Customer: a young track-maintenance firm with hired road-rail excavators and its first contracts signed. It needs a narrow hydraulic clamshell grab, with two shells, to dig fouled ballast out of the cribs between sleepers. Gangs do this by shovel today. The first grabs must be at work this season, and night crews must be able to change worn digging parts at the trackside with hand tools. We expect to build 40 a year.

**Where it works**
- Sleepers are 260 mm wide at 600 mm pitch, so a crib is 340 mm wide.
- It digs at the sleeper ends and between the rails, which are 1,435 mm apart.
- Stones run up to 63 mm, with wet grit and dust everywhere.

**What it must do**
- Lift 260 kg of ballast in a heaped bite.
- Open at least 1,250 mm between the digging edges.
- Give at least 14 kN m of closing torque on each shell, and close within 4 s.
- Close evenly, so that it doesn't walk towards a rail.
- Keep its load if the driver lets go or a hose bursts.
- Stand a 10 kN drag at its lowest point, along the crib.
- Weigh no more than 550 kg empty and stand no more than 1,850 mm high.

**The excavator**
- It gives 200 bar and 60 L/min through two G1/2 hoses. Its control valve drains both lines when centred.
- The grab hangs from a 40 mm pin in a link that takes a lug 100 mm thick.
- The crews' grease guns fit DIN 71412 nipples.

We cut, weld, machine and paint in house, and have regular suppliers for castings, forgings, mouldings, heat treatment, plating, hydraulics and standard hardware.

The designer's answer:

**What the crib and the excavator leave me**

The crib is 340 wide. I make the shells 320 over everything that enters it, which leaves 10 a side for sleepers that are never quite square. Pin heads, retainers and screws must therefore lie flush. The closing torque of 14 kN m is needed at the worst point of the stroke, not on average. Three other cases matter: the 10 kN drag, a shell jammed on a sleeper, and a full grab with no pressure in the lines.

**Two pushing cylinders beside a narrow column**

One central cylinder could drive both shells through a crosshead. At a lever of 138 mm each shell needs 14,000/138 = 101 kN, so the cylinder needs 202 kN and a bore of about 113. It would fit, but the crosshead needs a slide, and a slide in ballast grit wears. I use two cylinders, hung barrel up from pins under the head. Their rods push on pins outboard of the shell pivots, so the full piston area closes the grab. Turned round to pull, a 100/55 cylinder gives 110 kN and 15.2 kN m with the shells shut, which leaves too little for friction.

The upper pins are 130 apart and 725 above the pivots. The rod pins are 500 apart and 90 below them when closed. The lever is 138 mm closed, 186 at its best and 174 open, so closed is the worst place. An 80 bore gives 100.5 kN × 0.138 = 13.9 kN m and just fails. A 110 bore would close in 3.7 s, but its ring nuts would be about 144 across, and the face plates stand 140 apart. A 90 bore would pass, with 127 kN × 0.138 = 17.5 kN m. I take 100 for reserve against friction and pressure loss: 157 kN and 21.8 kN m closed, or 33 kN at each lip. At 30 L/min each, the rods move at 64 mm/s and use 196 of their 201 stroke in 3.1 s. On opening, a spigot 55 long on each barrel cap stops them with the shells at 65°. At 75° the tooth heels would stand about 1,485 apart and foul the rails.

The rod is 55. Taken as a 55 bar over the whole 836 between pins, it buckles at about 1,330 kN, eight times the push. The barrel is 120 outside; its mean hoop stress is 20 × 100/(2 × 10) = 100 MPa.

**Keeping the shells in step**

Two cylinders on one supply let the easier shell move first. A flow divider errs by a few per cent, and the error returns with every bite. I put gear segments on the pivots. The pivots are 175 apart, so each pitch radius is 87.5: 14 teeth of module 12.5 on the full circle, of which each segment carries five. There is a pair at the front and another at the rear, between the side plates and the column. Each segment is 46 thick. They stay in mesh just past 75°, and the cylinders end at 65°.

The jam sizes them. With one shell stuck where the lever is best, the other's 29.2 kN m arrives as 29.2/0.0875 = 334 kN, or 167 kN a pair. With a form factor of 0.5 the root sees 167,000/(46 × 12.5 × 0.5) = 580 MPa. That rules out structural steel, so the segments are 450 HB wear plate, flame-cut with milled flanks. Two dowels place each on its side plate before welding.

**Column and head**

Two 20 mm face plates stand 140 apart, so the barrels hang between them with 10 a side and their 134 ring nuts with 3. Webs, pivot sleeves and a 25 mm top plate join them. Just above the pivots the face plates narrow to about 258, to let stones past the rod bosses. There the drag gives 10 kN × 0.824 m = 8.2 kN m and 19 MPa, and the cylinders' pull of 314 kN adds 30 MPa. The plates are weakest across the upper pins' holes, where the drag's 14.5 kN m gives 55 MPa and the pull 51. S355 yields at 345, so it bears both easily. The drag acts up to 1,602 below the suspension pin, as the teeth pass under their pivots, which makes 16 kN m. The lug's horns stop the swing against the link about 100 mm from the pin, so the pin sees roughly 160 kN. The lug is 100 plate. Its tang passes through the top plate and is welded above and below, since a fillet on top alone would carry all that moment.

**Shells for stones and sleepers**

Cast shells would wait for patterns, and 80 a year hardly repay them. I weld them from laser-cut wear plate: 10 mm sides, cheeks and a rolled bottom, with a 20 mm lip. The teeth are bought forgings, two on one shell and one on the other, so that they pass between each other. Each has two M16 bolts, which a crew can change with hand tools.

Each rod pin sits in two long bosses. Gussets prop their inner ends on a 70 square brace that carries the push to the side plates. The brace lies beyond the rod pin and stays about 80 from the column at full opening, so a 63 mm stone clears it. The rod bosses and their gussets come closer. Face plates that kept their full width up to 100 above the pivots would leave them about 47, and a stone could wedge. So the plates' edge slopes in from 153.5 at a height of 20 to 126 at 85. The nearest gusset corner stands 201 from the centre plane at a height of 81, which leaves 47.5 × 0.921 + 61 × 0.390 = 67.

**Joints that live in grit**

Pivot pins are 50 and cylinder pins 45, in tempered 42CrMo4, induction-hardened and ground. They run in greased, case-hardened bushes behind dust seals. Flats on the pin heads stop them turning. Shims faced to the measured gap take up side play. The nipples at the pivots and rod eyes sit in wells, out of the stones' way.

**Oil**

A block on the column's front splits each supply line to both sides. Four DN10 hoses run on to a double pilot-operated check valve on each barrel. Each valve is bolted by banjos straight to its cylinder, so any hose can burst and the oil stays locked in. On opening, the piston side returns 30/(1 − 0.55²) = 43 L/min through a valve rated for 50. A steel pipe feeds the rod side. The barrels swing only about 4°, and the hoses sag enough to keep a bend radius of 60 against their limit of 55. There are no cables.

**Order of assembly and service**

Column and shells are welded, reamed in line and painted; then bushes, seals and shims go in. The shells are meshed at the column's foot and pinned, then the cylinders, valves and hoses follow. Every pin comes out after two screws and a retainer at the rear. A ring nut opens each cylinder for new seals.

**Check against the brief**

- Crib, 340: met, 320 over the shells. The supply nipples stand 162 from the centre plane, but about 1 m above the tooth tips.
- Between the rails, 1,435: not shown until the teeth are chosen; as drawn, 1,309 closed and 2 × (87.5 + 669 × sin 68.5°) = 1,420 over the tooth heels fully open. That leaves only about 15 in all between heels and rails, to be checked with the bought teeth on. If their heels stand out further, the cap spigots must be longer, within the 28 that the opening has to spare.
- Opening, 1,250: met, 1,278 at full travel.
- Torque, 14 kN m: met, 21.8 at the worst point.
- Closing, 4 s: met, 3.1 s.
- Even closing: met through the gears; their 1 mm of backlash lets a lip lead by about 7.
- Holding the load: met by the check valves; leakage to be tested.
- Payload, 260 kg: to be tested. I estimate 155 L heaped, which needs ballast of 1,680 kg/m³. The buyer must tell us what theirs weighs loose; if it is lighter, the shells must hold more.
- Drag, 10 kN: to be tested. I estimate 225 MPa in the top plate.
- Mass, 550 kg: estimated at 475; to be weighed.
- Height, 1,850: met, 1,657 closed and about 1,676 as the teeth swing under their pivots.
- Trackside repair: met for the teeth, missed for lips and cheeks, which are welded and go back to a workshop. Their wearing edges must be bolted on, flush within the 320; the bolts have to be worked out, and they add some mass.
- Grease guns: met, seven DIN 71412 nipples.
- Pin and supply: met, with two bushes for the 40 mm pin in a 100 mm lug, and two G1/2 nipples.
- Stones of 63 mm: met, with 67 between the gussets and the column at full opening.
- Wet grit and dust: life of seals and bushes to be tested.
- At work this season: to be tested on the first build; no pattern or die has to be made for it.

The full jam is the weak spot. The tooth notch may reach 920 MPa against a yield near 1,200, and the flanks will bed in locally. The pivot pins aren't cleared for it either. A jam needs about 90 kN sideways, and a grab hanging from a pin tends to swing away first, but only until the lug's horns stop it. So this stays open: the pins' bending and the flanks' contact pressure must be worked out for the full jam, and the pins and segments enlarged, or the closing pressure limited, until they bear it. The ring nut's relief, at an estimated 430 MPa peak on every full opening, also belongs in the endurance test.

The model that follows still has the welded edges. You will get it for building only when they are changed and the jam is settled.

design.py (build123d, millimetres) builds the pieces and their assembly, and ends with product, the parts list, where each made piece names the folder of its shop programs. Its other words: bodies: what moves as one, the first standing still; joins: how the copies of a body hold; joints: a tree, each at 0 in the pose drawn; stops: copies that meet at the end of a range; loops: pins that close a linkage; couples: gears, screws, belts and cables; cables: drawn only; order: each copy with the way it comes from, and how far; show: about six seconds of the product at work; stands: false if it is held, hung or bolted down; mounted: what a wall, door or bench holds; part_of: the larger machine; digs: goes into the ground; carries: the load of its use; yearly: how many are made in a year; spec: the ratings, loads, sizes and flows of such a product; drives: what moves each axis; tools: tool points with their payload. Part 1 of 2:

FILE: design.py
from math import acos, atan2, cos, degrees, hypot, pi, radians, sin, sqrt, tan

from build123d import *


# ---------------------------------------------------------------- axes
PIVOT_X = 87.5                        # shell pivots; heights below count from their line
UPPER_X, UPPER_RISE = 65, 725         # pins that the cylinders hang from
ROD_PIN_X, ROD_PIN_DROP = 250, 90     # pins that the rods push on, shells closed
HANG_RISE = 875                       # suspension hole
LIP_DROP = 650
STROKE, STROKE_LEFT = 201, 5          # closing ends at the lips with this much left; opening ends inside the cylinders
TRAVEL = STROKE - STROKE_LEFT
ROD_PIN = (ROD_PIN_X - PIVOT_X, -ROD_PIN_DROP)
CLOSED_LENGTH = hypot(ROD_PIN_X - UPPER_X, UPPER_RISE + ROD_PIN_DROP)
CYLINDER_TILT = degrees(atan2(ROD_PIN_X - UPPER_X, UPPER_RISE + ROD_PIN_DROP))
CRANK, FRAME = hypot(*ROD_PIN), hypot(PIVOT_X - UPPER_X, UPPER_RISE)
OPEN_ANGLE, CLOSED_ANGLE = (degrees(acos((CRANK ** 2 + FRAME ** 2 - length ** 2) / (2 * CRANK * FRAME))) for length in (CLOSED_LENGTH - TRAVEL, CLOSED_LENGTH))
OPENING = CLOSED_ANGLE - OPEN_ANGLE   # 65 degrees for each shell, so that the tooth heels pass between the rails; the gear segments stay in mesh to 75
EDGE = 1                              # lead-in chamfer of bores, spigots and bushes

# ---------------------------------------------------------------- pins and bushes
PIVOT_D, EYE_PIN_D = 50, 45
HANG_D = 40                           # takes the 40 mm pin of the excavator's suspension link
PIN_PLAY, PIN_LEAD = 0.2, 2           # 0.14 of the play is left in a bush once it is pressed in
PIN_FLOAT = 1                         # a pin is this much longer than its seat, so that its retainer tightens on the pin
PIN_RELIEF, PIN_RELIEF_W, PIN_RELIEF_RAMP, PIN_RELIEF_R = 1.6, 5, 3, 0.8      # undercut for the grinding wheel
PIN_HEAD_D, PIN_HEAD_FLATS, PIN_HEAD_T = 70, 50, 10
HEAD_SEAT_W = PIN_HEAD_FLATS + 2
BUSH_WALL, BUSH_PRESS = 5, 0.09
PIVOT_SEAT_D, EYE_SEAT_D, HANG_SEAT_D = (d + 2 * BUSH_WALL for d in (PIVOT_D, EYE_PIN_D, HANG_D))
PIVOT_BUSH_L, EYE_BUSH_L, HANG_BUSH_L = 70, 54, 40
GREASE_GROOVE_W, GREASE_GROOVE_DEPTH, GREASE_WAY_D = 6, 1, 4
GREASE_SLOT_W, GREASE_SLOT_DEPTH = 5, 1.2               # four along each bush, open to the space that the nipple fills
# A shim is a flanged ring, pressed into the mouth of its seat; its flange is faced to the measured gap, from 1.5 to 3.5
SHIM_T, SHIM_SPIGOT_L, SHIM_RIM, SHIM_PLAY, SIDE_PLAY = 2.5, 3.5, 10, 0.5, 0.5
SIDE_GAP = SHIM_T + SIDE_PLAY
DUST_SEAL_T, DUST_SEAL_PLAY = 4, 0.5
BUSH_SUNK = SHIM_SPIGOT_L + DUST_SEAL_PLAY + DUST_SEAL_T
RETAINER_T, RETAINER_SCREW_PITCH, RETAINER_SCREW_L = 8, 24, 25                # on the rear face
M8, M8_CORE, M8_CLEAR, M8_SINK, M8_THREAD_L, M8_DRILL_L = 8, 6.8, 9, 17.92, 20, 25
M10, M10_PITCH, M10_CORE, M10_CLEAR = 10, 1.5, 8.5, 11
M10_THREAD_L, M10_DRILL_L = 21, 27
NIPPLE_D, NIPPLE_PITCH, NIPPLE_CORE = 10, 1, 9          # DIN 71412 grease nipple, M10 x 1
NIPPLE_THREAD_L = 8
WELL_D, WELL_FLOOR = 20, 6            # nipples that work in the ballast are sunk in a well; its floor is this thick
DOWEL_D, DOWEL_L, DOWEL_HOLE_L, DOWEL_SUNK = 12, 24, 18, 1      # ISO 2338, under the cheeks

# ---------------------------------------------------------------- column
COLUMN_DEPTH, FACE_T = 180, 20
COLUMN_GAP = COLUMN_DEPTH - 2 * FACE_T
COLUMN_RISE, TOP_W, TOP_END_T = 790, 236, 12
TOP_EDGE = 5                          # the face plates are too long for the mill: their top edge is ground to a bevel, not rounded
TOP_T, TOP_PAD_W, TOP_BEVEL = 25, 160, 8                # the top plate keeps its full thickness round the lug
FOOT_R = 66
FACE_HIP, FACE_WAIST, FACE_KNEE = (148, 232, 80), (126, 85, 90), (PIVOT_X + FOOT_R, 20, 60)      # x, height, radius; the waist lets a 63 mm stone past the rod bosses
WEB_T, WEB_L, LOWER_WEB_RISE = 20, 280, 40
SLEEVE_D, SLEEVE_END_D, SLEEVE_NIPPLE_ANGLE, WELD_GAP = 100, 80, 15, 0.5
COLLAR_D, COLLAR_FLOOR = 80, 22
COLLAR_H = COLLAR_FLOOR + PIN_HEAD_T
LUG_T, LUG_FOOT_W = 100, 102
TANG_W, TANG_BEVEL, TANG_PLAY = 94, 15, 2               # the lug's tang passes through the top plate
LUG_CORNERS = [(61, 11, 10), (100, 22, 14), (100, 52, 24), (66, 76, 10)]     # one horn: x, height over the hole, radius
LUG_SADDLE = (0, 48, 120)
LUG_FOOT = HANG_RISE - COLUMN_RISE
LUG_FLANK_ANGLE = degrees(atan2(LUG_CORNERS[0][0] - LUG_FOOT_W / 2, LUG_CORNERS[0][1] + LUG_FOOT))
LUG_FLANK = LUG_FOOT_W / 2 * cos(radians(LUG_FLANK_ANGLE)) + LUG_FOOT * sin(radians(LUG_FLANK_ANGLE))
ACCESS_D = 22                         # key holes in the rear plate for the block's screws
LABEL_W, LABEL_H, LABEL_T, LABEL_R, LABEL_RISE = 120, 80, 1, 5, 560
LABEL_RIVETS, RIVET_D, RIVET_L, RIVET_CLEAR, RIVET_HOLE_L = (104, 64), 3, 8, 3.2, 9

# ---------------------------------------------------------------- shells
GRAB_W, SIDE_T, BOTTOM_T, CHEEK_T = 320, 10, 10, 10     # enters the 340 crib between 260 sleepers at 600 pitch
SHELL_W = GRAB_W - 2 * CHEEK_T
SHELL_GAP = SHELL_W - 2 * SIDE_T
RIM_SLOPE, LOBE_SLOPE, NOTCH_SLOPE, FLOOR_SLOPE, BACK_SLOPE = 24, 33, 63, 15, 65
SIDE_LOBE_R, SIDE_RIM, CHEEK_LOBE_R, CHEEK_RIM, RIM_BLEND_R = 65, 60, 58, 52, 100
BACK_OFFSET, BELLY_R, BOTTOM_INSET = 593, 480, 10
FLOOR_OFFSET = LIP_DROP * cos(radians(FLOOR_SLOPE)) - PIVOT_X * sin(radians(FLOOR_SLOPE))
CHEEK_REACH, CHEEK_ARM_DROP, CHEEK_ARM_R = 253, 163, 55
CHEEK_WAIST_W, CHEEK_WAIST_R = 117, 130
CHEEK_FOOT_W, CHEEK_FOOT_DROP, CHEEK_FOOT_R = 195, 586, 70
WINDOW_D = 78                         # the pin heads lie flush in these, and can't turn
LIP_T, LIP_L, LIP_SETBACK, LIP_LAND, LIP_BEVEL = 20, 200, 2, 3, 25
CLOSING_RELIEF = 1.5                  # the closing edges stand back by this under the pivots, and so meet at the lips
SIDE_BEVEL = 4                        # on both faces of a side plate's digging edges: weld grooves to the cheek and the lip
SIDE_BEVEL_L = LIP_SETBACK + LIP_L
BOSS_D, BOSS_SPIGOT_D, BOSS_SPIGOT_L = 75, 60, SIDE_T - WELD_GAP
# A square bar takes the rod's force to the sides; it lies beyond the rod pin, where a 63 mm stone passes between it and the column
BRACE_W, BRACE_REACH, BRACE_ANGLE = 70, 92, -130
GUSSET_T, GUSSET_LAND, GUSSET_TOE, GUSSET_COPE_R = 25, 10, 15, 3
MODULE, GEAR_TEETH, PRESSURE_ANGLE, BACKLASH, GEAR_T, ROOT_FILLET = 12.5, 14, 25, 1, 46, 5.5
GEAR_DOWEL_R, GEAR_DOWEL_ANGLES = 48, (110, 210)        # two dowels centre and clock each segment on its side plate
GEAR_PITCH = 360 / GEAR_TEETH
GEAR_TIP_R, GEAR_ROOT_R = PIVOT_X + MODULE, PIVOT_X - 1.25 * MODULE
TIP_SETBACK = 2.5                     # the tooth tips pass this far from the other shell's side plate
SEGMENT_TEETH, SEGMENT_SPAN, HUB_D, HUB_FILLET = 5, (80, 242), 90, 8
LEADING_TOOTH, TRAILING_TOOTH = 180 - 3 * GEAR_PITCH, 180 - 2.5 * GEAR_PITCH   # top teeth, half a pitch apart
# Each shell has a trailing segment on one side and a leading one on the other
SLEEVE_L = SHELL_GAP - 2 * GEAR_T - 2 * SIDE_GAP
TOOTH_SPACING, TOOTH_W, TOOTH_TIP_W = 160, 54, 44
TOOTH_ROWS = [(-TOOTH_SPACING / 2, TOOTH_SPACING / 2), (0,)]                   # right shell, left shell
TOOTH_REACH, TOOTH_TAIL, TOOTH_T, TOOTH_TIP_DROP, TOOTH_HEEL, TOOTH_HEEL_W = 95, 185, 35, 34, 50, 22
TOOTH_BOLTS = [(60, 25, 70), (150, 15, 60)]             # from the lip's edge, tooth's thickness there, bolt length
M16, M16_PITCH, M16_CLEAR, M16_SINK, NUT_POCKET_D = 16, 2, 17.5, 33.6, 38
PIVOT_Z = LIP_DROP + (TOOTH_REACH - LIP_SETBACK) * sin(radians(FLOOR_SLOPE)) + TOOTH_TIP_DROP * cos(radians(FLOOR_SLOPE))

# ---------------------------------------------------------------- cylinders; stations count from the upper pin
BORE, BARREL_D, ROD_D, ROD_PLAY = 100, 120, 55, 0.1
PRESSURE, FLOW = 200, 60              # bar, and L/min for both cylinders
SPIGOT_PLAY = 0.1
BARREL_BEVEL = (8, 5)                 # weld bevel, deep and long; the bead that fills it is not drawn
ROD_LEAD, SEAT_LEAD = (2, 5), (1.2, 3)                  # ramps, deep and long, that the seals slide over
PORT_RELIEF_D, PORT_RELIEF_W, PORT_RELIEF_RAMP = 102, 12, 3     # lets the piston seal pass the port uncut
TOP_EYE_D, TOP_EYE_L = 74, COLUMN_GAP - 2 * SIDE_GAP
CAP_AT, BARREL_AT, BARREL_END, CYLINDER_END = 32, 92, 495, 515
CAP_L, CAP_SPIGOT_L, CAP_CHAMFER = BARREL_AT - CAP_AT, 55, 10      # the spigot's length sets how far the shells open
BARREL_L, BARREL_PITCH, BARREL_THREAD_L, BARREL_LEAD = BARREL_END - BARREL_AT, 2, 33, (1.5, 5)
RING_NUT_D, RING_NUT_L, RING_NUT_FLANGE, RING_NUT_BORE, RING_NUT_RELIEF = 134, 50, 12, 85, 6
RING_NUT_RELIEF_D, RING_NUT_RELIEF_R = BARREL_D + 1, 2      # the relief runs into the nut's flange with a radius, clear of the gland's rim
M6, M6_PITCH, M6_CORE = 6, 1, 5
LOCK_SCREW_AT, LOCK_SCREW_L = 16, (RING_NUT_D - BARREL_D) / 2   # locks the ring nut, on the column's side
PISTON_D, PISTON_L, PISTON_BORE = 99.5, 50, 32
ROD_THREAD_D, ROD_PITCH, ROD_THREAD_L, ROD_RELIEF_D, ROD_RELIEF_L = 30, 2, 35, 27, 5
ROD_STUD_D, ROD_STUD_L, STUD_RELIEF_D = 36, 33, 33      # M36 x 2: the eye is screwed tight against the rod's shoulder
EYE_THREAD_L, EYE_DRILL_L, EYE_LOCK_AT = 36, 39, 18
ROD_EYE_D, ROD_EYE_W, ROD_NECK_D, ROD_NECK_L, ROD_NECK_CHAMFER = 96, 70, 62, 70, 3
ROD_NIPPLE_ANGLE = 30
BOSS_L = (SHELL_GAP - ROD_EYE_W) / 2 - SIDE_GAP
GUSSET_AT = SHELL_GAP / 2 - BOSS_L + GUSSET_LAND
ROD_AT = BARREL_AT + CAP_SPIGOT_L + TRAVEL
PISTON_AT = ROD_AT + ROD_THREAD_L
ROD_L = CLOSED_LENGTH - ROD_NECK_L - ROD_AT
GLAND_AT = PISTON_AT + PISTON_L + STROKE_LEFT
GLAND_L, GLAND_SEAT = CYLINDER_END - GLAND_AT, BARREL_END - GLAND_AT
GLAND_BORE, GLAND_NOSE_D, GLAND_NOSE_L, GLAND_FLANGE_D, GLAND_NECK_D = 55.4, 80, 13, 116, 84
# Seal grooves as root diameter, start and width, and O-rings as bore and cord
PISTON_SEAL_GROOVE = (84.5, 22, 6.3)                    # ISO 7425-1
PISTON_BAND_GROOVES = [(97, 6, 9.7), (97, 34.5, 9.7)]   # for 1.5 mm guide tape
PISTON_RING_GROOVE, PISTON_RING = (36.6, 28, 4), (31, 3)
ROD_BAND_GROOVES = [(58, 7, 15), (58, 30, 15)]
ROD_SEAL_GROOVE = (65, 55, 8)                           # for a 55 x 65 rod seal
WIPER_GROOVE, WIPER_MOUTH_D, WIPER_L = (63, 75, 5), 60.5, 8     # open housing as ISO 6195 A: the lip of a 55 x 63 x 5/8 wiper stands out of the gland
GLAND_RING_GROOVE, GLAND_RING, BACKUP_T = (93.6, 24, 6), (93, 4), 1
BACKUP_AT = GLAND_RING_GROOVE[1] + GLAND_RING_GROOVE[2] - BACKUP_T
SEAL_SQUEEZE, SEAL_END_PLAY = 0.7, 0.2

# ---------------------------------------------------------------- oil ways
OIL_D, SUPPLY_D = 10, 14
G38, G38_PITCH, G38_CORE = 16.66, 1.337, 15.25          # ISO 228 G3/8
G12, G12_PITCH, G12_CORE = 20.96, 1.814, 19             # ISO 228 G1/2
PORT_THREAD_L, PORT_DRILL_L, STUD_L, SEAL_T = 14, 19, 12, 2
STUB_D, STUB_AT, STUB_SPACING, STUB_SEAT, STUB_END = 30, 67, 60, 34, 101
STUB_L, STUB_SEAT_D = STUB_END - STUB_SEAT, STUB_D + WELD_GAP
PORT_AT, PORT_SEAT, PORT_END = 438, 58, 100
PIPE_D, PIPE_WALL, PIPE_BEND_R, PIPE_BEND, PIPE_STRAIGHT = 15, 2, 45, 25, 35
PIPE_OUT, PIPE_TOP_OUT, PIPE_SEAT, PIPE_SEAT_W, PIPE_GAP = 85, 72, 11, 15.2, 0.1
PIPE_L = PORT_AT - STUB_AT - 2 * (PIPE_SEAT + PIPE_GAP)
PIPE_OFFSET = hypot(PIPE_OUT - PIPE_TOP_OUT, STUB_SPACING / 2)
VALVE_OUT, VALVE_AT, VALVE_T, VALVE_W, VALVE_L = 115, 136, 40, 120, 85
FITTING_AF, FITTING_HEX, SWIVEL_L, SWIVEL_GAP = 22, 8, 20, 2
SWIVEL_AT = SEAL_T + FITTING_HEX + SWIVEL_GAP           # from a port's face to the swivel nut
BANJO_D, BANJO_W = 30, 2 * (VALVE_OUT - STUB_END - SEAL_T)
BANJO_LEG, BANJO_BOLT_L = VALVE_AT - STUB_AT - SWIVEL_AT, BANJO_W + 2 * SEAL_T + STUD_L - 1
HOSE_D, FERRULE_D, FERRULE_L, HOSE_END_L = 23, 26, 42, 66
BLOCK_W, BLOCK_H, BLOCK_T, BLOCK_RISE, GALLERY_SPACING = 80, 146, 50, 354, 68
BLOCK_SCREW_PITCH, BLOCK_SCREW_L = 44, 35               # screwed from inside the column


# ---------------------------------------------------------------- drawing aids
def polar(r, angle):
    return (r * cos(radians(angle)), r * sin(radians(angle)))


def meet(a, b):
    """Where two lines cross; a line is the angle of its normal and its distance from the origin."""
    (ax, ay), (bx, by) = polar(1, a[0]), polar(1, b[0])
    return ((a[1] * by - b[1] * ay) / (ax * by - ay * bx), (ax * b[1] - bx * a[1]) / (ax * by - ay * bx))


def outline(corners, plane=Plane.XY):
    """A sketch through corners (x, y), rounded where a radius follows."""
    with BuildSketch() as sketch:
        with BuildLine():
            Polyline(*[c[:2] for c in corners], close=True)
        make_face()
        for x, y, r in (c for c in corners if len(c) == 3):
            fillet(sketch.vertices().sort_by_distance((x, y, 0))[0], r)
    return plane * sketch.sketch


def mirrored(corners):
    return [(-x, *rest) for x, *rest in reversed(corners)]


def flatted(d, flats):
    """A circle with two flats."""
    with BuildSketch() as sketch:
        Circle(d / 2)
        Rectangle(d, flats, mode=Mode.INTERSECT)
    return sketch.sketch


ON_BASE = (Align.CENTER, Align.CENTER, Align.MIN)
UP = (0, 0, 1)


def disc(d, start, length, mode=Mode.ADD):
    with Locations((0, 0, start)):
        Cylinder(d / 2, length, align=ON_BASE, mode=mode)


def bore(d, start, length):
    disc(d, start, length, Mode.SUBTRACT)


def hexagon(flats, start, length, mode=Mode.ADD):
    corners = [polar(flats / sqrt(3), 60 * k) for k in range(6)]
    extrude(outline(corners, Plane.XY.offset(start)), length, dir=UP, mode=mode)


def turned(profile, mode=Mode.ADD):
    """Revolves corners (diameter, z) about Z."""
    revolve(outline([(d / 2, z) for d, z in profile], Plane.XZ), Axis.Z, mode=mode)


def groove(root, start, width):
    turned([(root, start), (2 * root, start), (2 * root, start + width), (root, start + width)], Mode.SUBTRACT)


def ramp(d, z, way, size):
    """Bevels the edge (d, z) of a shaft; size is deep and long, and way is the side where the shaft lies."""
    deep, long = size
    turned([(d - 2 * deep, z), (d, z), (d, z + way * long)], Mode.SUBTRACT)


def drilling(at, way, *steps):
    """A stepped hole that enters at a point: each step is a diameter and its depth."""
    with Locations(Plane(at, z_dir=way)):
        for d, depth in steps:
            Cylinder(d / 2, depth, align=ON_BASE, mode=Mode.SUBTRACT)


def rims(piece, *places):
    """The round edges at these (diameter, z)."""
    return [e for e in piece.edges().filter_by(GeomType.CIRCLE)
            if any(abs(2 * e.radius - d) < 0.01 and abs(e.arc_center.Z - z) < 0.01 for d, z in places)]


def lead_in(piece, thickness, *bores):
    """Chamfers both mouths of a plate's bores."""
    chamfer(rims(piece, *[(d, z) for d in bores for z in (0, thickness)]), EDGE)


M8_HOLE = [(M8, M8_THREAD_L), (M8_CORE, M8_DRILL_L)]
M10_HOLE = [(M10, M10_THREAD_L), (M10_CORE, M10_DRILL_L)]
G38_PORT = [(G38, PORT_THREAD_L), (G38_CORE, PORT_DRILL_L)]
G12_PORT = [(G12, PORT_THREAD_L), (G12_CORE, PORT_DRILL_L)]


def grease_way(at, way, depth):
    drilling(at, way, (NIPPLE_D, NIPPLE_THREAD_L), (NIPPLE_CORE, depth))


def grease_well(outside, seat, way):
    """A nipple's well and thread, from the diameter outside down into a bush seat; way points outward."""
    drilling(Vector(way) * outside / 2, -Vector(way), (WELL_D, (outside - seat) / 2 - WELL_FLOOR), (NIPPLE_D, outside / 2))


def edge_bevels(start, end, thickness, size):
    """Bevels both faces of a plate from start to end of a straight edge that has the metal on its left."""
    run = Vector(*end) - Vector(*start)
    across = Plane(start, x_dir=(-run.Y, run.X, 0), z_dir=run)
    for z, way in ((0, 1), (thickness, -1)):
        extrude(outline([(-1, z - way), (size + 1, z - way), (-1, z + way * (size + 1))], across), run.length, dir=run, mode=Mode.SUBTRACT)


# ---------------------------------------------------------------- column
def face_plate_sketch():
    edge = [(PIVOT_X + FOOT_R, -FOOT_R, FOOT_R), FACE_KNEE, FACE_WAIST, FACE_HIP, (TOP_W / 2, COLUMN_RISE)]
    with BuildSketch() as sketch:
        add(outline(edge + mirrored(edge)))
        with GridLocations(2 * PIVOT_X, 0, 2, 1):
            Circle((SLEEVE_END_D + WELD_GAP) / 2, mode=Mode.SUBTRACT)
        with Locations((-UPPER_X, UPPER_RISE), (UPPER_X, UPPER_RISE)):
            Circle(EYE_PIN_D / 2, mode=Mode.SUBTRACT)
    return sketch.sketch


def make_front_plate():
    with BuildPart() as plate:
        extrude(face_plate_sketch(), FACE_T, dir=UP)
        chamfer(plate.edges().group_by(Axis.Y)[-1].sort_by(Axis.Z)[-1], TOP_EDGE)
        lead_in(plate, FACE_T, EYE_PIN_D)
        with Locations((0, BLOCK_RISE, FACE_T)), GridLocations(BLOCK_SCREW_PITCH, 0, 2, 1):
            Hole(M10_CLEAR / 2)
    return plate.part


def make_rear_plate():
    with BuildPart() as plate:
        extrude(face_plate_sketch(), FACE_T, dir=UP)
        chamfer(plate.edges().group_by(Axis.Y)[-1].sort_by(Axis.Z)[-1], TOP_EDGE)
        lead_in(plate, FACE_T, EYE_PIN_D)
        with Locations((0, BLOCK_RISE, FACE_T)), GridLocations(BLOCK_SCREW_PITCH, 0, 2, 1):
            Hole(ACCESS_D / 2)
        with Locations((0, LABEL_RISE, FACE_T)), GridLocations(*LABEL_RIVETS, 2, 2):
            Hole(RIVET_D / 2, RIVET_HOLE_L)
    return plate.part


def make_web():
    with BuildPart() as web:
        with BuildSketch():
            Rectangle(WEB_L, COLUMN_GAP)
        extrude(amount=WEB_T)
    return web.part


def make_top_plate():
    """It lies between the face plates, welded to them from above and below; the lug passes through its window."""
    with BuildPart() as plate:
        with BuildSketch():
            Rectangle(TOP_W, COLUMN_GAP)
            Rectangle(TANG_W + TANG_PLAY, LUG_T + TANG_PLAY, mode=Mode.SUBTRACT)
        extrude(amount=TOP_T)
        long_edges = plate.edges().filter_by(Axis.X).group_by(Axis.Y)
        chamfer(long_edges[0] + long_edges[-1], TOP_BEVEL)
        with GridLocations(TOP_W + TOP_PAD_W, 0, 2, 1):
            Box(TOP_W, COLUMN_GAP, TOP_T - TOP_END_T, align=ON_BASE, mode=Mode.SUBTRACT)
    return plate.part


TANG_END = -LUG_FOOT - TOP_T


def make_head_lug():
    """The horns limit the swing against the carrier's link. The tang is bevelled all round, and welded from below to the top plate and the web."""
    tang = [(TANG_W / 2 - TANG_BEVEL, TANG_END), (TANG_W / 2, TANG_END + TANG_BEVEL), (TANG_W / 2, -LUG_FOOT)]
    horn = [*tang, (LUG_FOOT_W / 2, -LUG_FOOT), *LUG_CORNERS]
    with BuildPart() as lug:
        extrude(outline([*horn, LUG_SADDLE, *mirrored(horn)]), LUG_T, dir=UP)
        edge_bevels((-TANG_W, TANG_END), (TANG_W, TANG_END), LUG_T, TANG_BEVEL)
        bore(HANG_SEAT_D, 0, LUG_T)
        lead_in(lug, LUG_T, HANG_SEAT_D)
        grease_way((*polar(LUG_FLANK, 180 + LUG_FLANK_ANGLE), LUG_T / 2), (*polar(1, LUG_FLANK_ANGLE), 0), LUG_FLANK)
    return lug.part


def make_pivot_sleeve():
    """Its shoulders space the two face plates."""
    end = SLEEVE_L / 2
    with BuildPart() as sleeve:
        disc(SLEEVE_D, -COLUMN_GAP / 2, COLUMN_GAP)
        disc(SLEEVE_END_D, -end, SLEEVE_L)
        bore(PIVOT_SEAT_D, -end, SLEEVE_L)
        chamfer(rims(sleeve, *[(d, z) for d in (SLEEVE_END_D, PIVOT_SEAT_D) for z in (-end, end)]), EDGE)
        grease_well(SLEEVE_D, PIVOT_SEAT_D, (1, 0, 0))
    return sleeve.part


def make_pin_collar():
    """The slot keeps an upper pin's head, or its retainer, from turning."""
    with BuildPart() as collar:
        disc(COLLAR_D, 0, COLLAR_H)
        bore(EYE_PIN_D, 0, COLLAR_H)
        chamfer(rims(collar, (COLLAR_D, COLLAR_H)), EDGE)
        with Locations((0, 0, COLLAR_FLOOR)):
            Box(COLLAR_D, HEAD_SEAT_W, COLLAR_H, align=ON_BASE, mode=Mode.SUBTRACT)
        chamfer(rims(collar, (EYE_PIN_D, COLLAR_FLOOR)), EDGE)
    return collar.part


def make_rating_plate():
    with BuildPart() as plate:
        with BuildSketch():
            RectangleRounded(LABEL_W, LABEL_H, LABEL_R)
            with GridLocations(*LABEL_RIVETS, 2, 2):
                Circle(RIVET_CLEAR / 2, mode=Mode.SUBTRACT)
        extrude(amount=LABEL_T)
    return plate.part


def make_distribution_block():
    """Two separate T-drillings: the upper one closes the grab, the lower one opens it."""
    with BuildPart() as block:
        Box(BLOCK_W, BLOCK_H, BLOCK_T, align=ON_BASE)
        for y in (-GALLERY_SPACING / 2, GALLERY_SPACING / 2):
            drilling((0, y, BLOCK_T), (0, 0, -1), *G12_PORT, (SUPPLY_D, BLOCK_T / 2))
            for side in (-1, 1):
                drilling((side * BLOCK_W / 2, y, BLOCK_T / 2), (-side, 0, 0), *G38_PORT)
            drilling((BLOCK_W / 2, y, BLOCK_T / 2), (-1, 0, 0), (OIL_D, BLOCK_W))
        for side in (-1, 1):
            drilling((side * BLOCK_SCREW_PITCH / 2, 0, 0), UP, *M10_HOLE)
    return block.part


# ---------------------------------------------------------------- shells; side plates, cheeks and gears are drawn about the pivot
CENTRE_LINE = (180, PIVOT_X)
FLOOR_LINE = (FLOOR_SLOPE - 90, FLOOR_OFFSET)
BACK_LINE = (BACK_SLOPE - 90, BACK_OFFSET)
LIP_POINT = meet(CENTRE_LINE, FLOOR_LINE)


def rim_line(offset):
    return (90 - RIM_SLOPE, offset)


def lobe(radius, rim):
    """Corners from the rim, over the pivot and down the closing edge to the lip."""
    outer, inner = (90 - LOBE_SLOPE, radius), (90 + NOTCH_SLOPE, radius)
    notch = meet(inner, (180, PIVOT_X - CLOSING_RELIEF))
    return [(*meet(rim_line(rim), outer), RIM_BLEND_R), (*meet(outer, inner), radius), notch, LIP_POINT]


NOTCH = lobe(SIDE_LOBE_R, SIDE_RIM)[2]
DIGGING_EDGE = [Vector(NOTCH) + (Vector(NOTCH) - Vector(LIP_POINT)).normalized() * 3 * SIDE_BEVEL, Vector(LIP_POINT),
                Vector(LIP_POINT) + Vector(polar(SIDE_BEVEL_L, FLOOR_SLOPE))]
GEAR_DOWELS = [polar(GEAR_DOWEL_R, angle) for angle in GEAR_DOWEL_ANGLES]
BRACE_CENTRE = tuple(a + b for a, b in zip(ROD_PIN, polar(BRACE_REACH, BRACE_ANGLE)))


def make_side_plate():
    corners = [(*meet(FLOOR_LINE, BACK_LINE), BELLY_R), meet(BACK_LINE, rim_line(SIDE_RIM)), *lobe(SIDE_LOBE_R, SIDE_RIM)]
    with BuildPart() as plate:
        extrude(outline(corners), SIDE_T, dir=UP)
        for start, end in zip(DIGGING_EDGE, DIGGING_EDGE[1:]):
            edge_bevels(start, end, SIDE_T, SIDE_BEVEL)
        Hole(PIVOT_D / 2)
        lead_in(plate, SIDE_T, PIVOT_D)
        with Locations(ROD_PIN):
            Hole((BOSS_SPIGOT_D + WELD_GAP) / 2)
        with Locations(*GEAR_DOWELS, BRACE_CENTRE):
            Hole(DOWEL_D / 2)
    return plate.part


def make_cheek():
    end, waist, toe = (-RIM_SLOPE, CHEEK_REACH), CHEEK_WAIST_W - PIVOT_X, CHEEK_FOOT_W - PIVOT_X
    corners = [meet(FLOOR_LINE, (0, toe)), (toe, -CHEEK_FOOT_DROP), (waist, -CHEEK_FOOT_DROP, CHEEK_FOOT_R),
               (waist, -CHEEK_ARM_DROP, CHEEK_WAIST_R), (*meet(end, (-90, CHEEK_ARM_DROP)), CHEEK_ARM_R),
               meet(end, rim_line(CHEEK_RIM)), *lobe(CHEEK_LOBE_R, CHEEK_RIM)]
    window = flatted(WINDOW_D, HEAD_SEAT_W)
    with BuildPart() as cheek:
        extrude(outline(corners), CHEEK_T, dir=UP)
        with BuildSketch():
            with Locations((0, 0), ROD_PIN):
                add(window, rotation=-RIM_SLOPE)
        extrude(amount=CHEEK_T, mode=Mode.SUBTRACT)
    return cheek.part


BELLY_CENTRE = Vector(meet((FLOOR_LINE[0], FLOOR_OFFSET - BELLY_R), (BACK_LINE[0], BACK_OFFSET - BELLY_R)))
BOTTOM_R, BOTTOM_ANGLE = BELLY_R - BOTTOM_INSET - BOTTOM_T, BACK_SLOPE - FLOOR_SLOPE
BOTTOM_FLAT = (BELLY_CENTRE - Vector(LIP_POINT)).dot(Vector(polar(1, FLOOR_SLOPE))) - LIP_SETBACK - LIP_L
BOTTOM_BACK = (Vector(meet(BACK_LINE, rim_line(SIDE_RIM - 2))) - BELLY_CENTRE).dot(Vector(polar(1, BACK_SLOPE)))


def make_bottom():
    """Rolled plate; its origin is the edge that stands against the thicker lip, for a fillet weld in the step."""
    skins = []
    for r in (BOTTOM_R + BOTTOM_T, BOTTOM_R):
        rise, tangent = BOTTOM_R + BOTTOM_T - r, r * tan(radians(BOTTOM_ANGLE / 2))
        run = polar(tangent + BOTTOM_BACK, BOTTOM_ANGLE)
        skins.append([(0, rise), (BOTTOM_FLAT + tangent, rise, r), (BOTTOM_FLAT + tangent + run[0], rise + run[1])])
    with BuildPart() as bottom:
        extrude(outline(skins[0] + skins[1][::-1], Plane.XZ), SHELL_GAP / 2, both=True)
    return bottom.part


LIP_BEVEL_L = (LIP_T - LIP_LAND) / tan(radians(LIP_BEVEL))


def lip(rows):
    section = [(0, 0), (LIP_L, 0), (LIP_L, LIP_T), (LIP_BEVEL_L, LIP_T), (0, LIP_LAND)]
    with BuildPart() as blade:
        extrude(outline(section, Plane.XZ), SHELL_GAP / 2, both=True)
        with Locations(*[(x, y, LIP_T) for x, _, _ in TOOTH_BOLTS for y in rows]):
            CounterSinkHole(M16_CLEAR / 2, M16_SINK / 2, counter_sink_angle=90)
    return blade.part


def make_right_lip():
    return lip(TOOTH_ROWS[0])


def make_left_lip():
    return lip(TOOTH_ROWS[1])


def gear_segment(first, welded_face):
    """Involute teeth on a hub; the pitch circle is as wide as the pivots are apart."""
    base = PIVOT_X * cos(radians(PRESSURE_ANGLE))
    involute = lambda r: tan(acos(base / r)) - acos(base / r)
    half = lambda r: degrees((pi * MODULE - BACKLASH) / (4 * PIVOT_X) + involute(PIVOT_X) - involute(r))
    radii = [base + (GEAR_TIP_R - base) * (k / 6) ** 1.5 for k in range(7)]
    on_circle = lambda sketch, r: [v for v in sketch.vertices() if abs(hypot(v.X, v.Y) - r) < 0.01]
    start, end = SEGMENT_SPAN
    sector = outline([(0, 0), *[polar(2 * GEAR_TIP_R, angle) for angle in (start, (start + end) / 2, end)]])
    with BuildSketch() as tooth:
        with BuildLine():
            for side in (-1, 1):
                flank = [polar(r, side * half(r)) for r in radii]
                Line((0, 0), flank[0])
                for k in (0, 2, 4):
                    ThreePointArc(*flank[k:k + 3])
            ThreePointArc(polar(GEAR_TIP_R, -half(GEAR_TIP_R)), (GEAR_TIP_R, 0), polar(GEAR_TIP_R, half(GEAR_TIP_R)))
        make_face()
    with BuildPart() as gear:
        with BuildSketch() as sketch:
            Circle(GEAR_ROOT_R)
            add(sector, mode=Mode.INTERSECT)
            Circle(HUB_D / 2)
            fillet([v for v in on_circle(sketch, HUB_D / 2) if abs(v.Y) > 1], HUB_FILLET)
            for k in range(SEGMENT_TEETH):
                add(tooth.sketch, rotation=first + k * GEAR_PITCH)
            fillet([v for v in on_circle(sketch, GEAR_ROOT_R) if start + 1 < degrees(atan2(v.Y, v.X)) % 360 < end - 1], ROOT_FILLET)
            Circle(PIVOT_D / 2, mode=Mode.SUBTRACT)
        extrude(amount=GEAR_T)
        groove(2 * PIVOT_X, welded_face - TIP_SETBACK, 2 * TIP_SETBACK)
        lead_in(gear, GEAR_T, PIVOT_D)
        for x, y in GEAR_DOWELS:
            drilling((x, y, welded_face), (0, 0, -1 if welded_face else 1), (DOWEL_D, DOWEL_HOLE_L))
    return gear.part


def make_leading_gear():
    return gear_segment(LEADING_TOOTH, 0)


def make_trailing_gear():
    return gear_segment(TRAILING_TOOTH, GEAR_T)


def make_rod_boss():
    """Its spigot centres it in the side plate."""
    with BuildPart() as boss:
        disc(BOSS_D, 0, BOSS_L)
        disc(BOSS_SPIGOT_D, -BOSS_SPIGOT_L, BOSS_SPIGOT_L)
        bore(EYE_PIN_D, -BOSS_SPIGOT_L, BOSS_SPIGOT_L + BOSS_L)
        chamfer(rims(boss, (BOSS_D, BOSS_L), (EYE_PIN_D, BOSS_L), (BOSS_SPIGOT_D, -BOSS_SPIGOT_L), (EYE_PIN_D, -BOSS_SPIGOT_L)), EDGE)
    return boss.part


def make_cross_brace():
    """A dowel at each end places it, and the gussets clock it."""
    with BuildPart() as brace:
        Box(BRACE_W, BRACE_W, SHELL_GAP)
        for side in (-1, 1):
            drilling((0, 0, side * SHELL_GAP / 2), (0, 0, -side), (DOWEL_D, DOWEL_HOLE_L))
    return brace.part


def make_boss_gusset():
    """Props a rod boss's inner end on the cross brace; it is drawn about the rod pin, with X toward the brace."""
    seat, jaw = BRACE_REACH - BRACE_W / 2, (BRACE_W + WELD_GAP) / 2
    half = [(GUSSET_LAND, jaw + GUSSET_LAND), (seat + GUSSET_TOE, jaw + GUSSET_LAND), (seat + GUSSET_TOE, jaw), (seat, jaw)]
    with BuildPart() as gusset:
        with BuildSketch():
            add(outline(half + [(x, -y) for x, y in reversed(half)]))
            Circle(BOSS_D / 2, mode=Mode.SUBTRACT)
            with Locations((seat, -jaw), (seat, jaw)):
                Circle(GUSSET_COPE_R, mode=Mode.SUBTRACT)
        extrude(amount=GUSSET_T, dir=UP)
    return gusset.part


def make_tooth():
    """Forged bolt-on tooth; the heel shields the nuts. Its origin lies under the lip's edge."""
    (front, seat, _), (rear, tail, _) = TOOTH_BOLTS
    side = [(-TOOTH_REACH, -TOOTH_TIP_DROP), (-30, -TOOTH_T), (front + 26, -TOOTH_T, 6), (front + 38, -TOOTH_HEEL, 5),
            (rear - 32, -TOOTH_HEEL, 5), (rear - 26, -tail, 5), (TOOTH_TAIL, -tail, 5), (TOOTH_TAIL, 0), (-28, 0, 60),
            (-TOOTH_REACH, 5 - TOOTH_TIP_DROP, 3)]
    flank = [(TOOTH_HEEL_W / 2, -TOOTH_HEEL - 1), (TOOTH_HEEL_W / 2 + 3, -TOOTH_T - 1), (TOOTH_W, 3 - TOOTH_T), (TOOTH_W, 1)]
    edge = [(-TOOTH_REACH, TOOTH_TIP_W / 2), (0, TOOTH_W / 2), (TOOTH_TAIL, TOOTH_W / 2, 10)]
    with BuildPart() as tooth:
        extrude(outline(side, Plane.XZ), TOOTH_W, both=True)
        extrude(outline(edge + [(x, -y, *r) for x, y, *r in reversed(edge)]), 2 * TOOTH_HEEL, both=True, mode=Mode.INTERSECT)
        extrude(outline(flank + mirrored(flank), Plane.YZ), 2 * TOOTH_TAIL, both=True, mode=Mode.INTERSECT)
        drilling((front, 0, -seat), (0, 0, -1), (NUT_POCKET_D, TOOTH_HEEL))
        for x in (front, rear):
            drilling((x, 0, 0), (0, 0, -1), (M16_CLEAR, TOOTH_HEEL))
    return tooth.part


# ---------------------------------------------------------------- pins, bushes and shims
UPPER_SEAT_L = COLUMN_DEPTH + 2 * COLLAR_FLOOR
SHELL_PIN_L, UPPER_PIN_L = SHELL_W + PIN_FLOAT, UPPER_SEAT_L + PIN_FLOAT


def pin(d, length):
    """The origin lies under the head; the retainer is screwed to the far end."""
    shank, neck = d - PIN_PLAY, d - PIN_PLAY - PIN_RELIEF
    with BuildPart() as piece:
        extrude(flatted(PIN_HEAD_D, PIN_HEAD_FLATS), PIN_HEAD_T, dir=UP)
        turned([(0, -length), (shank, -length), (shank, -PIN_RELIEF_W), (neck, PIN_RELIEF_RAMP - PIN_RELIEF_W), (neck, 0), (0, 0)])
        chamfer(rims(piece, (shank, -length)), PIN_LEAD)
        fillet(rims(piece, (neck, 0)), PIN_RELIEF_R)
        for side in (-1, 1):
            drilling((side * RETAINER_SCREW_PITCH / 2, 0, -length), UP, *M8_HOLE)
    return piece.part


def make_pivot_pin():
    return pin(PIVOT_D, SHELL_PIN_L)


def make_rod_pin():
    return pin(EYE_PIN_D, SHELL_PIN_L)


def make_upper_pin():
    return pin(EYE_PIN_D, UPPER_PIN_L)


def make_pin_retainer():
    with BuildPart() as retainer:
        extrude(flatted(PIN_HEAD_D, PIN_HEAD_FLATS), RETAINER_T, dir=UP)
        with Locations((0, 0, RETAINER_T)), GridLocations(RETAINER_SCREW_PITCH, 0, 2, 1):
            CounterSinkHole(M8_CLEAR / 2, M8_SINK / 2, counter_sink_angle=90)
    return retainer.part


def bush_blank(d, length, play=0):
    outside = d + 2 * BUSH_WALL + BUSH_PRESS
    with BuildPart() as bush:
        disc(outside, 0, length)
        bore(d + play, 0, length)
        chamfer(bush.edges().filter_by(GeomType.CIRCLE), EDGE)
        bore(d + 2 * GREASE_GROOVE_DEPTH, (length - GREASE_GROOVE_W) / 2, GREASE_GROOVE_W)
        for turn in (0, 90):
            Box(d + 2 * GREASE_SLOT_DEPTH, GREASE_SLOT_W, length, rotation=(0, 0, turn), align=ON_BASE, mode=Mode.SUBTRACT)
    return bush.part


def make_pivot_bush():
    return bush_blank(PIVOT_D, PIVOT_BUSH_L)


def make_head_bush():
    """The excavator's pin is full size, so here the play is in the bore."""
    return bush_blank(HANG_D, HANG_BUSH_L, PIN_PLAY)


def make_eye_bush():
    """An outer groove and two holes lead the grease from the rod eye's nipple to the pin."""
    with BuildPart() as bush:
        add(bush_blank(EYE_PIN_D, EYE_BUSH_L))
        groove(EYE_SEAT_D - 2 * GREASE_GROOVE_DEPTH, (EYE_BUSH_L - GREASE_GROOVE_W) / 2, GREASE_GROOVE_W)
        drilling((EYE_SEAT_D / 2, 0, EYE_BUSH_L / 2), (-1, 0, 0), (GREASE_WAY_D, EYE_SEAT_D))
    return bush.part


def washer(inside, outside, thickness):
    with BuildPart() as ring:
        disc(outside, 0, thickness)
        bore(inside, 0, thickness)
    return ring.part


def shim(d):
    """The origin lies under the flange."""
    spigot, flange = d + 2 * BUSH_WALL + BUSH_PRESS, d + 2 * SHIM_RIM
    with BuildPart() as ring:
        disc(flange, 0, SHIM_T)
        disc(spigot, -SHIM_SPIGOT_L, SHIM_SPIGOT_L)
        bore(d + SHIM_PLAY, -SHIM_SPIGOT_L, SHIM_SPIGOT_L + SHIM_T)
        chamfer(rims(ring, (flange, SHIM_T), (d + SHIM_PLAY, SHIM_T)), EDGE)
        chamfer(rims(ring, (spigot, -SHIM_SPIGOT_L)), EDGE / 2)
    return ring.part


def make_pivot_shim():
    return shim(PIVOT_D)


def make_eye_shim():
    return shim(EYE_PIN_D)


# ---------------------------------------------------------------- cylinders: Z runs toward the rod's eye, X outboard
def make_barrel_eye():
    with BuildPart() as eye:
        disc(TOP_EYE_D, -TOP_EYE_L / 2, TOP_EYE_L)
        bore(EYE_SEAT_D, -TOP_EYE_L / 2, TOP_EYE_L)
        chamfer(eye.edges().filter_by(GeomType.CIRCLE), EDGE)
        drilling((TOP_EYE_D / 2, 0, 0), (-1, 0, 0), (NIPPLE_D, TOP_EYE_D / 2))
    return eye.part


def make_barrel_cap():
    """Both stub seats are drilled to the piston side, so one cap serves either hand: the blind pipe stub shuts the rear one.
    The rod's end lands on the spigot's face when the grab is open."""
    face, level = CAP_L + CAP_SPIGOT_L, STUB_AT - CAP_AT
    with BuildPart() as cap:
        disc(BARREL_D, 0, CAP_L)
        disc(BORE - SPIGOT_PLAY, CAP_L, CAP_SPIGOT_L)
        chamfer(rims(cap, (BARREL_D, 0)), CAP_CHAMFER)
        ramp(BARREL_D, CAP_L, -1, BARREL_BEVEL)
        chamfer(rims(cap, (BORE - SPIGOT_PLAY, face)), EDGE)
        drilling((0, -BARREL_D / 2, -CAP_AT), (0, 1, 0), (TOP_EYE_D, BARREL_D))      # saddle for the eye
        for y in (-STUB_SPACING / 2, STUB_SPACING / 2):
            drilling((STUB_SEAT, y, level), (1, 0, 0), (STUB_SEAT_D, BARREL_D / 2))
            drilling((STUB_SEAT, y, level), (-1, 0, 0), (OIL_D, STUB_SEAT))
            drilling((0, y, face), (0, 0, -1), (OIL_D + 2, face - level + OIL_D / 2 + 1))
    return cap.part


def make_barrel():
    """Honed tube, threaded M120 x 2 at its mouth for the ring nut."""
    wide, long = BARREL_LEAD
    start, end = (PORT_AT - BARREL_AT + side * PORT_RELIEF_W / 2 for side in (-1, 1))
    with BuildPart() as barrel:
        turned([(BORE, 0), (BARREL_D, 0), (BARREL_D, BARREL_L), (BORE + 2 * wide, BARREL_L), (BORE, BARREL_L - long)])
        turned([(BORE, start - PORT_RELIEF_RAMP), (PORT_RELIEF_D, start), (PORT_RELIEF_D, end), (BORE, end + PORT_RELIEF_RAMP)], Mode.SUBTRACT)
        ramp(BARREL_D, 0, 1, BARREL_BEVEL)
        chamfer(rims(barrel, (BORE, 0)), EDGE)
        chamfer(rims(barrel, (BARREL_D, BARREL_L)), BARREL_PITCH)
        drilling((PORT_SEAT, 0, PORT_AT - BARREL_AT), (1, 0, 0), (STUB_SEAT_D, STUB_D))
        drilling((PORT_SEAT, 0, PORT_AT - BARREL_AT), (-1, 0, 0), (OIL_D, PORT_SEAT))
    return barrel.part


def make_cap_stub():
    with BuildPart() as stub:
        disc(STUB_D, 0, STUB_L)
        chamfer(stub.edges().filter_by(GeomType.CIRCLE), EDGE)
        drilling((0, 0, STUB_L), (0, 0, -1), *G38_PORT, (OIL_D, STUB_L))
    return stub.part


def pipe_seat(z):
    """A notch that the feed pipe's end slides into from the side."""
    with Locations((PIPE_SEAT + STUB_D / 2, 0, z)):
        Box(STUB_D, STUB_D, PIPE_SEAT_W, mode=Mode.SUBTRACT)
    drilling((PIPE_SEAT, 0, z), (-1, 0, 0), (OIL_D - 1, PIPE_SEAT))


PIPE_STUB_DEPTH, PORT_BOSS_DEPTH = STUB_END - PIPE_TOP_OUT + OIL_D / 2, PIPE_OUT - PORT_SEAT + OIL_D / 2


def make_pipe_stub():
    with BuildPart() as stub:
        disc(STUB_D, 0, STUB_L)
        chamfer(stub.edges().filter_by(GeomType.CIRCLE), EDGE)
        drilling((0, 0, STUB_L), (0, 0, -1), *G38_PORT, (OIL_D, PIPE_STUB_DEPTH))
        pipe_seat(PIPE_TOP_OUT - STUB_SEAT)
    return stub.part


def make_port_boss():
    with BuildPart() as boss:
        disc(STUB_D, 0, PORT_END - PORT_SEAT)
        chamfer(boss.edges().filter_by(GeomType.CIRCLE), EDGE)
        bore(OIL_D, 0, PORT_BOSS_DEPTH)
        pipe_seat(PIPE_OUT - PORT_SEAT)
    return boss.part


def make_feed_pipe():
    """Leads from the rear stub, behind the valve, to the rod side."""
    first = PIPE_STRAIGHT + PIPE_BEND_R * tan(radians(PIPE_BEND / 2))
    second = first + PIPE_OFFSET / tan(radians(PIPE_BEND))
    with BuildPart() as pipe:
        with BuildLine(Plane.XZ):
            FilletPolyline((0, 0), (0, first), (PIPE_OFFSET, second), (PIPE_OFFSET, PIPE_L), radius=PIPE_BEND_R)
        with BuildSketch():
            Circle(PIPE_D / 2)
            Circle(PIPE_D / 2 - PIPE_WALL, mode=Mode.SUBTRACT)
        sweep()
    return pipe.part


def make_piston_rod():
    shoulder, end = ROD_THREAD_L + PISTON_L, ROD_L + ROD_STUD_L
    with BuildPart() as rod:
        disc(ROD_THREAD_D, 0, ROD_THREAD_L)
        disc(ROD_RELIEF_D, ROD_THREAD_L, ROD_RELIEF_L)
        disc(PISTON_BORE - SPIGOT_PLAY, ROD_THREAD_L + ROD_RELIEF_L, PISTON_L - ROD_RELIEF_L)
        disc(ROD_D - ROD_PLAY, shoulder, ROD_L - shoulder)
        disc(STUD_RELIEF_D, ROD_L, ROD_RELIEF_L)
        disc(ROD_STUD_D, ROD_L + ROD_RELIEF_L, ROD_STUD_L - ROD_RELIEF_L)
        chamfer(rims(rod, (ROD_THREAD_D, 0), (ROD_STUD_D, end)), 2 * EDGE)
        ramp(PISTON_BORE - SPIGOT_PLAY, ROD_THREAD_L + ROD_RELIEF_L, 1, SEAT_LEAD)
        ramp(ROD_D - ROD_PLAY, shoulder, 1, ROD_LEAD)
        chamfer(rims(rod, (ROD_D - ROD_PLAY, ROD_L)), EDGE / 2)
    return rod.part


def make_rod_eye():
    """A turned ball with two flats; the origin is the pin's centre."""
    out, along = polar(1, ROD_NIPPLE_ANGLE)
    with BuildPart() as eye:
        Sphere(ROD_EYE_D / 2, rotation=(0, 0, 180))
        disc(ROD_NECK_D, -ROD_NECK_L, ROD_NECK_L)
        Box(2 * ROD_EYE_D, ROD_EYE_W, 2 * ROD_EYE_D, mode=Mode.INTERSECT)
        drilling((0, 0, -ROD_NECK_L), UP, (ROD_STUD_D, EYE_THREAD_L), (ROD_STUD_D - ROD_PITCH, EYE_DRILL_L))
        drilling((0, -ROD_EYE_W / 2, 0), (0, 1, 0), (EYE_SEAT_D, ROD_EYE_W))
        chamfer(rims(eye, (EYE_SEAT_D, 0)), EDGE)
        chamfer(rims(eye, (ROD_STUD_D, -ROD_NECK_L)), EDGE / 2)
        chamfer(rims(eye, (ROD_NECK_D, -ROD_NECK_L)), ROD_NECK_CHAMFER)
        grease_well(ROD_EYE_D, EYE_SEAT_D, (out, 0, along))
        drilling((-ROD_NECK_D / 2, 0, EYE_LOCK_AT - ROD_NECK_L), (1, 0, 0), (M6, ROD_NECK_D / 2))
    return eye.part


def make_piston():
    with BuildPart() as piston:
        disc(PISTON_D, 0, PISTON_L)
        bore(PISTON_BORE, 0, PISTON_L)
        chamfer(piston.edges().filter_by(GeomType.CIRCLE), EDGE)
        for seat in (PISTON_SEAL_GROOVE, *PISTON_BAND_GROOVES):
            groove(*seat)
        bore(*PISTON_RING_GROOVE)
    return piston.part


def make_gland():
    """Its nose stops the piston short of the rod-side port."""
    neck = GLAND_L - RING_NUT_FLANGE
    with BuildPart() as gland:
        disc(GLAND_NOSE_D, 0, GLAND_NOSE_L)
        disc(BORE - SPIGOT_PLAY, GLAND_NOSE_L, GLAND_SEAT - GLAND_NOSE_L)
        disc(GLAND_FLANGE_D, GLAND_SEAT, neck - GLAND_SEAT)
        disc(GLAND_NECK_D, neck, RING_NUT_FLANGE)
        bore(GLAND_BORE, 0, GLAND_L)
        chamfer(rims(gland, (GLAND_NOSE_D, 0), (GLAND_BORE, 0), (BORE - SPIGOT_PLAY, GLAND_NOSE_L), (GLAND_NECK_D, GLAND_L)), EDGE)
        bore(WIPER_MOUTH_D, WIPER_GROOVE[1], GLAND_L)
        groove(*GLAND_RING_GROOVE)
        for seat in (*ROD_BAND_GROOVES, ROD_SEAL_GROOVE, WIPER_GROOVE):
            bore(*seat)
    return gland.part


RING_NUT_THREAD_L = RING_NUT_L - RING_NUT_FLANGE - RING_NUT_RELIEF
SPANNER_HOLE_D, SPANNER_HOLE_L, SPANNER_CIRCLE, SPANNER_HOLES = 8, 6, 108, 4      # for a face spanner

def make_gland_nut():
    """Clamps the gland's flange to the barrel's mouth."""
    with BuildPart() as nut:
        disc(RING_NUT_D, 0, RING_NUT_L)
        bore(RING_NUT_BORE, 0, RING_NUT_L)
        bore(BARREL_D, 0, RING_NUT_THREAD_L)
        bore(RING_NUT_RELIEF_D, RING_NUT_THREAD_L, RING_NUT_RELIEF)
        fillet(rims(nut, (RING_NUT_RELIEF_D, RING_NUT_L - RING_NUT_FLANGE)), RING_NUT_RELIEF_R)
        chamfer(rims(nut, (RING_NUT_D, 0), (RING_NUT_D, RING_NUT_L)), 2 * EDGE)
        chamfer(rims(nut, (BARREL_D, 0)), EDGE / 2)
        with Locations((0, 0, RING_NUT_L)), PolarLocations(SPANNER_CIRCLE / 2, SPANNER_HOLES):
            Hole(SPANNER_HOLE_D / 2, SPANNER_HOLE_L)
        drilling((-RING_NUT_D / 2, 0, LOCK_SCREW_AT), (1, 0, 0), (M6, 2 * LOCK_SCREW_L))
    return nut.part


# ---------------------------------------------------------------- bought seals
def make_o_ring(inside, cord):
    with BuildPart() as ring:
        Torus((inside + cord) / 2, cord / 2)
    return ring.part


def make_backup_ring():
    """Its hollow face cradles the O-ring."""
    root = GLAND_RING_GROOVE[0]
    with BuildPart() as ring:
        turned([(root, -0.5), (root + 2, 0), (BORE - 2, 0), (BORE, -0.5), (BORE, BACKUP_T), (root, BACKUP_T)])
    return ring.part


def make_lip_seal(seat, face, width, squeeze):
    """A ring on the diameter seat, whose lip presses on the diameter face."""
    way = 1 if face > seat else -1
    heel, tip = face - way, face + 2 * way * squeeze
    with BuildPart() as seal:
        turned([(seat, 0), (heel, 0), (tip, 0.3 * width), (tip, 0.7 * width), (heel, width), (seat, width)])
    return seal.part


def make_wiper():
    """Its foot snaps in behind the gland's shoulder, and its lip scrapes the rod outside the gland."""
    root, _, width = WIPER_GROOVE
    foot, tip = width - SEAL_END_PLAY, ROD_D - SEAL_SQUEEZE
    with BuildPart() as wiper:
        turned([(ROD_D + 1, 0), (root, 0), (root, foot), (WIPER_MOUTH_D - 0.5, foot), (ROD_D + 2, WIPER_L), (tip, WIPER_L), (tip, WIPER_L - 1), (ROD_D + 1, foot)])
    return wiper.part


# ---------------------------------------------------------------- bought valves and fittings
def make_check_valve():
    # Double pilot-operated check valve: each line is drawn straight through, without its poppet
    with BuildPart() as valve:
        Box(VALVE_T, VALVE_W, VALVE_L, align=ON_BASE)
        chamfer(valve.edges(), EDGE)
        with BuildSketch(Plane((0, VALVE_W / 2, VALVE_L / 2), x_dir=UP, z_dir=(0, 1, 0))):
            RegularPolygon(15, 6, major_radius=False)
            RegularPolygon(4, 6, major_radius=False, mode=Mode.SUBTRACT)
        extrude(amount=12)
        for y in (-STUB_SPACING / 2, STUB_SPACING / 2):
            drilling((0, y, 0), UP, *G38_PORT, (OIL_D, VALVE_L))
            drilling((0, y, VALVE_L), (0, 0, -1), *G38_PORT)
        for z in (17, VALVE_L - 17):
            drilling((VALVE_T / 2, 0, z), (-1, 0, 0), (8.5, VALVE_T))
    return valve.part


def make_adapter(thread, flats, way):
    """Male at both ends; the origin is the face that bears on the sealing ring."""
    with BuildPart() as adapter:
        disc(thread, -STUD_L, 2 * STUD_L + FITTING_HEX)
        hexagon(flats, 0, FITTING_HEX)
        bore(way, -STUD_L, 2 * STUD_L + FITTING_HEX)
        chamfer(rims(adapter, (thread, -STUD_L), (thread, STUD_L + FITTING_HEX), (way, STUD_L + FITTING_HEX)), EDGE)
    return adapter.part


SWIVEL_THREAD_L = STUD_L - SWIVEL_GAP


def make_hose_end():
    with BuildPart() as end:
        hexagon(FITTING_AF, 0, SWIVEL_L)
        disc(16, SWIVEL_L, HOSE_END_L - SWIVEL_L)
        disc(FERRULE_D, HOSE_END_L - FERRULE_L, FERRULE_L)
        chamfer(rims(end, (FERRULE_D, HOSE_END_L - FERRULE_L)), 2 * EDGE)
        drilling((0, 0, 0), UP, (G38, SWIVEL_THREAD_L), (OIL_D, HOSE_END_L))
    return end.part


def make_banjo():
    """A ring about X, with a leg along Z that ends in a swivel nut."""
    with BuildPart() as banjo:
        Cylinder(BANJO_D / 2, BANJO_W, rotation=(0, 90, 0))
        disc(18, 0, BANJO_LEG)
        hexagon(FITTING_AF + 2, BANJO_LEG - SWIVEL_L, SWIVEL_L)
        Cylinder(17 / 2, BANJO_W, rotation=(0, 90, 0), mode=Mode.SUBTRACT)
        Cylinder(24 / 2, 14, rotation=(0, 90, 0), mode=Mode.SUBTRACT)
        drilling((0, 0, BANJO_LEG), (0, 0, -1), (G38, SWIVEL_THREAD_L), (OIL_D, BANJO_LEG))
    return banjo.part


def make_banjo_bolt():
    middle = -SEAL_T - BANJO_W / 2
    with BuildPart() as bolt:
        hexagon(FITTING_AF, 0, FITTING_HEX)
        disc(G38, -BANJO_BOLT_L, BANJO_BOLT_L)
        bore(OIL_D, -BANJO_BOLT_L, BANJO_BOLT_L + middle + OIL_D / 2)
        drilling((G38 / 2, 0, middle), (-1, 0, 0), (OIL_D - 1, G38))
    return bolt.part


def make_grease_nipple():
    with BuildPart() as nipple:
        disc(NIPPLE_D, -5.5, 5.5)
        hexagon(11, 0, 3)
        turned([(0, 3), (6.5, 3), (4.5, 6), (6.5, 7.5), (6.5, 8.5), (4, 10), (0, 10)])
    return nipple.part


# ---------------------------------------------------------------- bought fasteners
def make_countersunk_screw(d, head, length, key):
    with BuildPart() as screw:
        turned([(0, 0), (head, 0), (d, (d - head) / 2), (d, 1 - length), (d - 2, -length), (0, -length)])
        hexagon(key, -0.4 * d, 0.4 * d, Mode.SUBTRACT)
    return screw.part


def make_block_screw():
    with BuildPart() as screw:
        disc(16, 0, M10)
        disc(M10, -BLOCK_SCREW_L, BLOCK_SCREW_L)
        hexagon(8, 4.5, 5.5, Mode.SUBTRACT)
    return screw.part


TOOTH_NUT_HEX, TOOTH_NUT_L = 14.8, 19.1


def make_tooth_nut():
    with BuildPart() as nut:
        hexagon(24, 0, TOOTH_NUT_HEX)
        turned([(0, TOOTH_NUT_HEX), (22.6, TOOTH_NUT_HEX), (22.6, TOOTH_NUT_L - 1.5), (19.6, TOOTH_NUT_L), (0, TOOTH_NUT_L)])
        bore(M16, 0, TOOTH_NUT_L)
    return nut.part


PISTON_NUT_AF, PISTON_NUT_L = 46, 30


def make_piston_nut():
    with BuildPart() as nut:
        hexagon(PISTON_NUT_AF, 0, PISTON_NUT_L)
        bore(ROD_THREAD_D, 0, PISTON_NUT_L)
    return nut.part


def make_lock_screw():
    """Its brass tip bears on the crests of the barrel's thread, or of the rod's."""
    with BuildPart() as screw:
        turned([(0, 0), (M6, 0), (M6, 1 - LOCK_SCREW_L), (4, 1 - LOCK_SCREW_L), (4, -LOCK_SCREW_L), (0, -LOCK_SCREW_L)])
        hexagon(3, -2.5, 2.5, Mode.SUBTRACT)
    return screw.part


def make_dowel():
    with BuildPart() as dowel:
        disc(DOWEL_D, 0, DOWEL_L)
        chamfer(dowel.edges().filter_by(GeomType.CIRCLE), DOWEL_D / 10)
    return dowel.part


def make_drive_rivet():
    with BuildPart() as rivet:
        turned([(0, -RIVET_L), (RIVET_D, -RIVET_L), (RIVET_D, 0), (5.4, 0), (4.4, 1.3), (2, 2), (0, 2)])
    return rivet.part
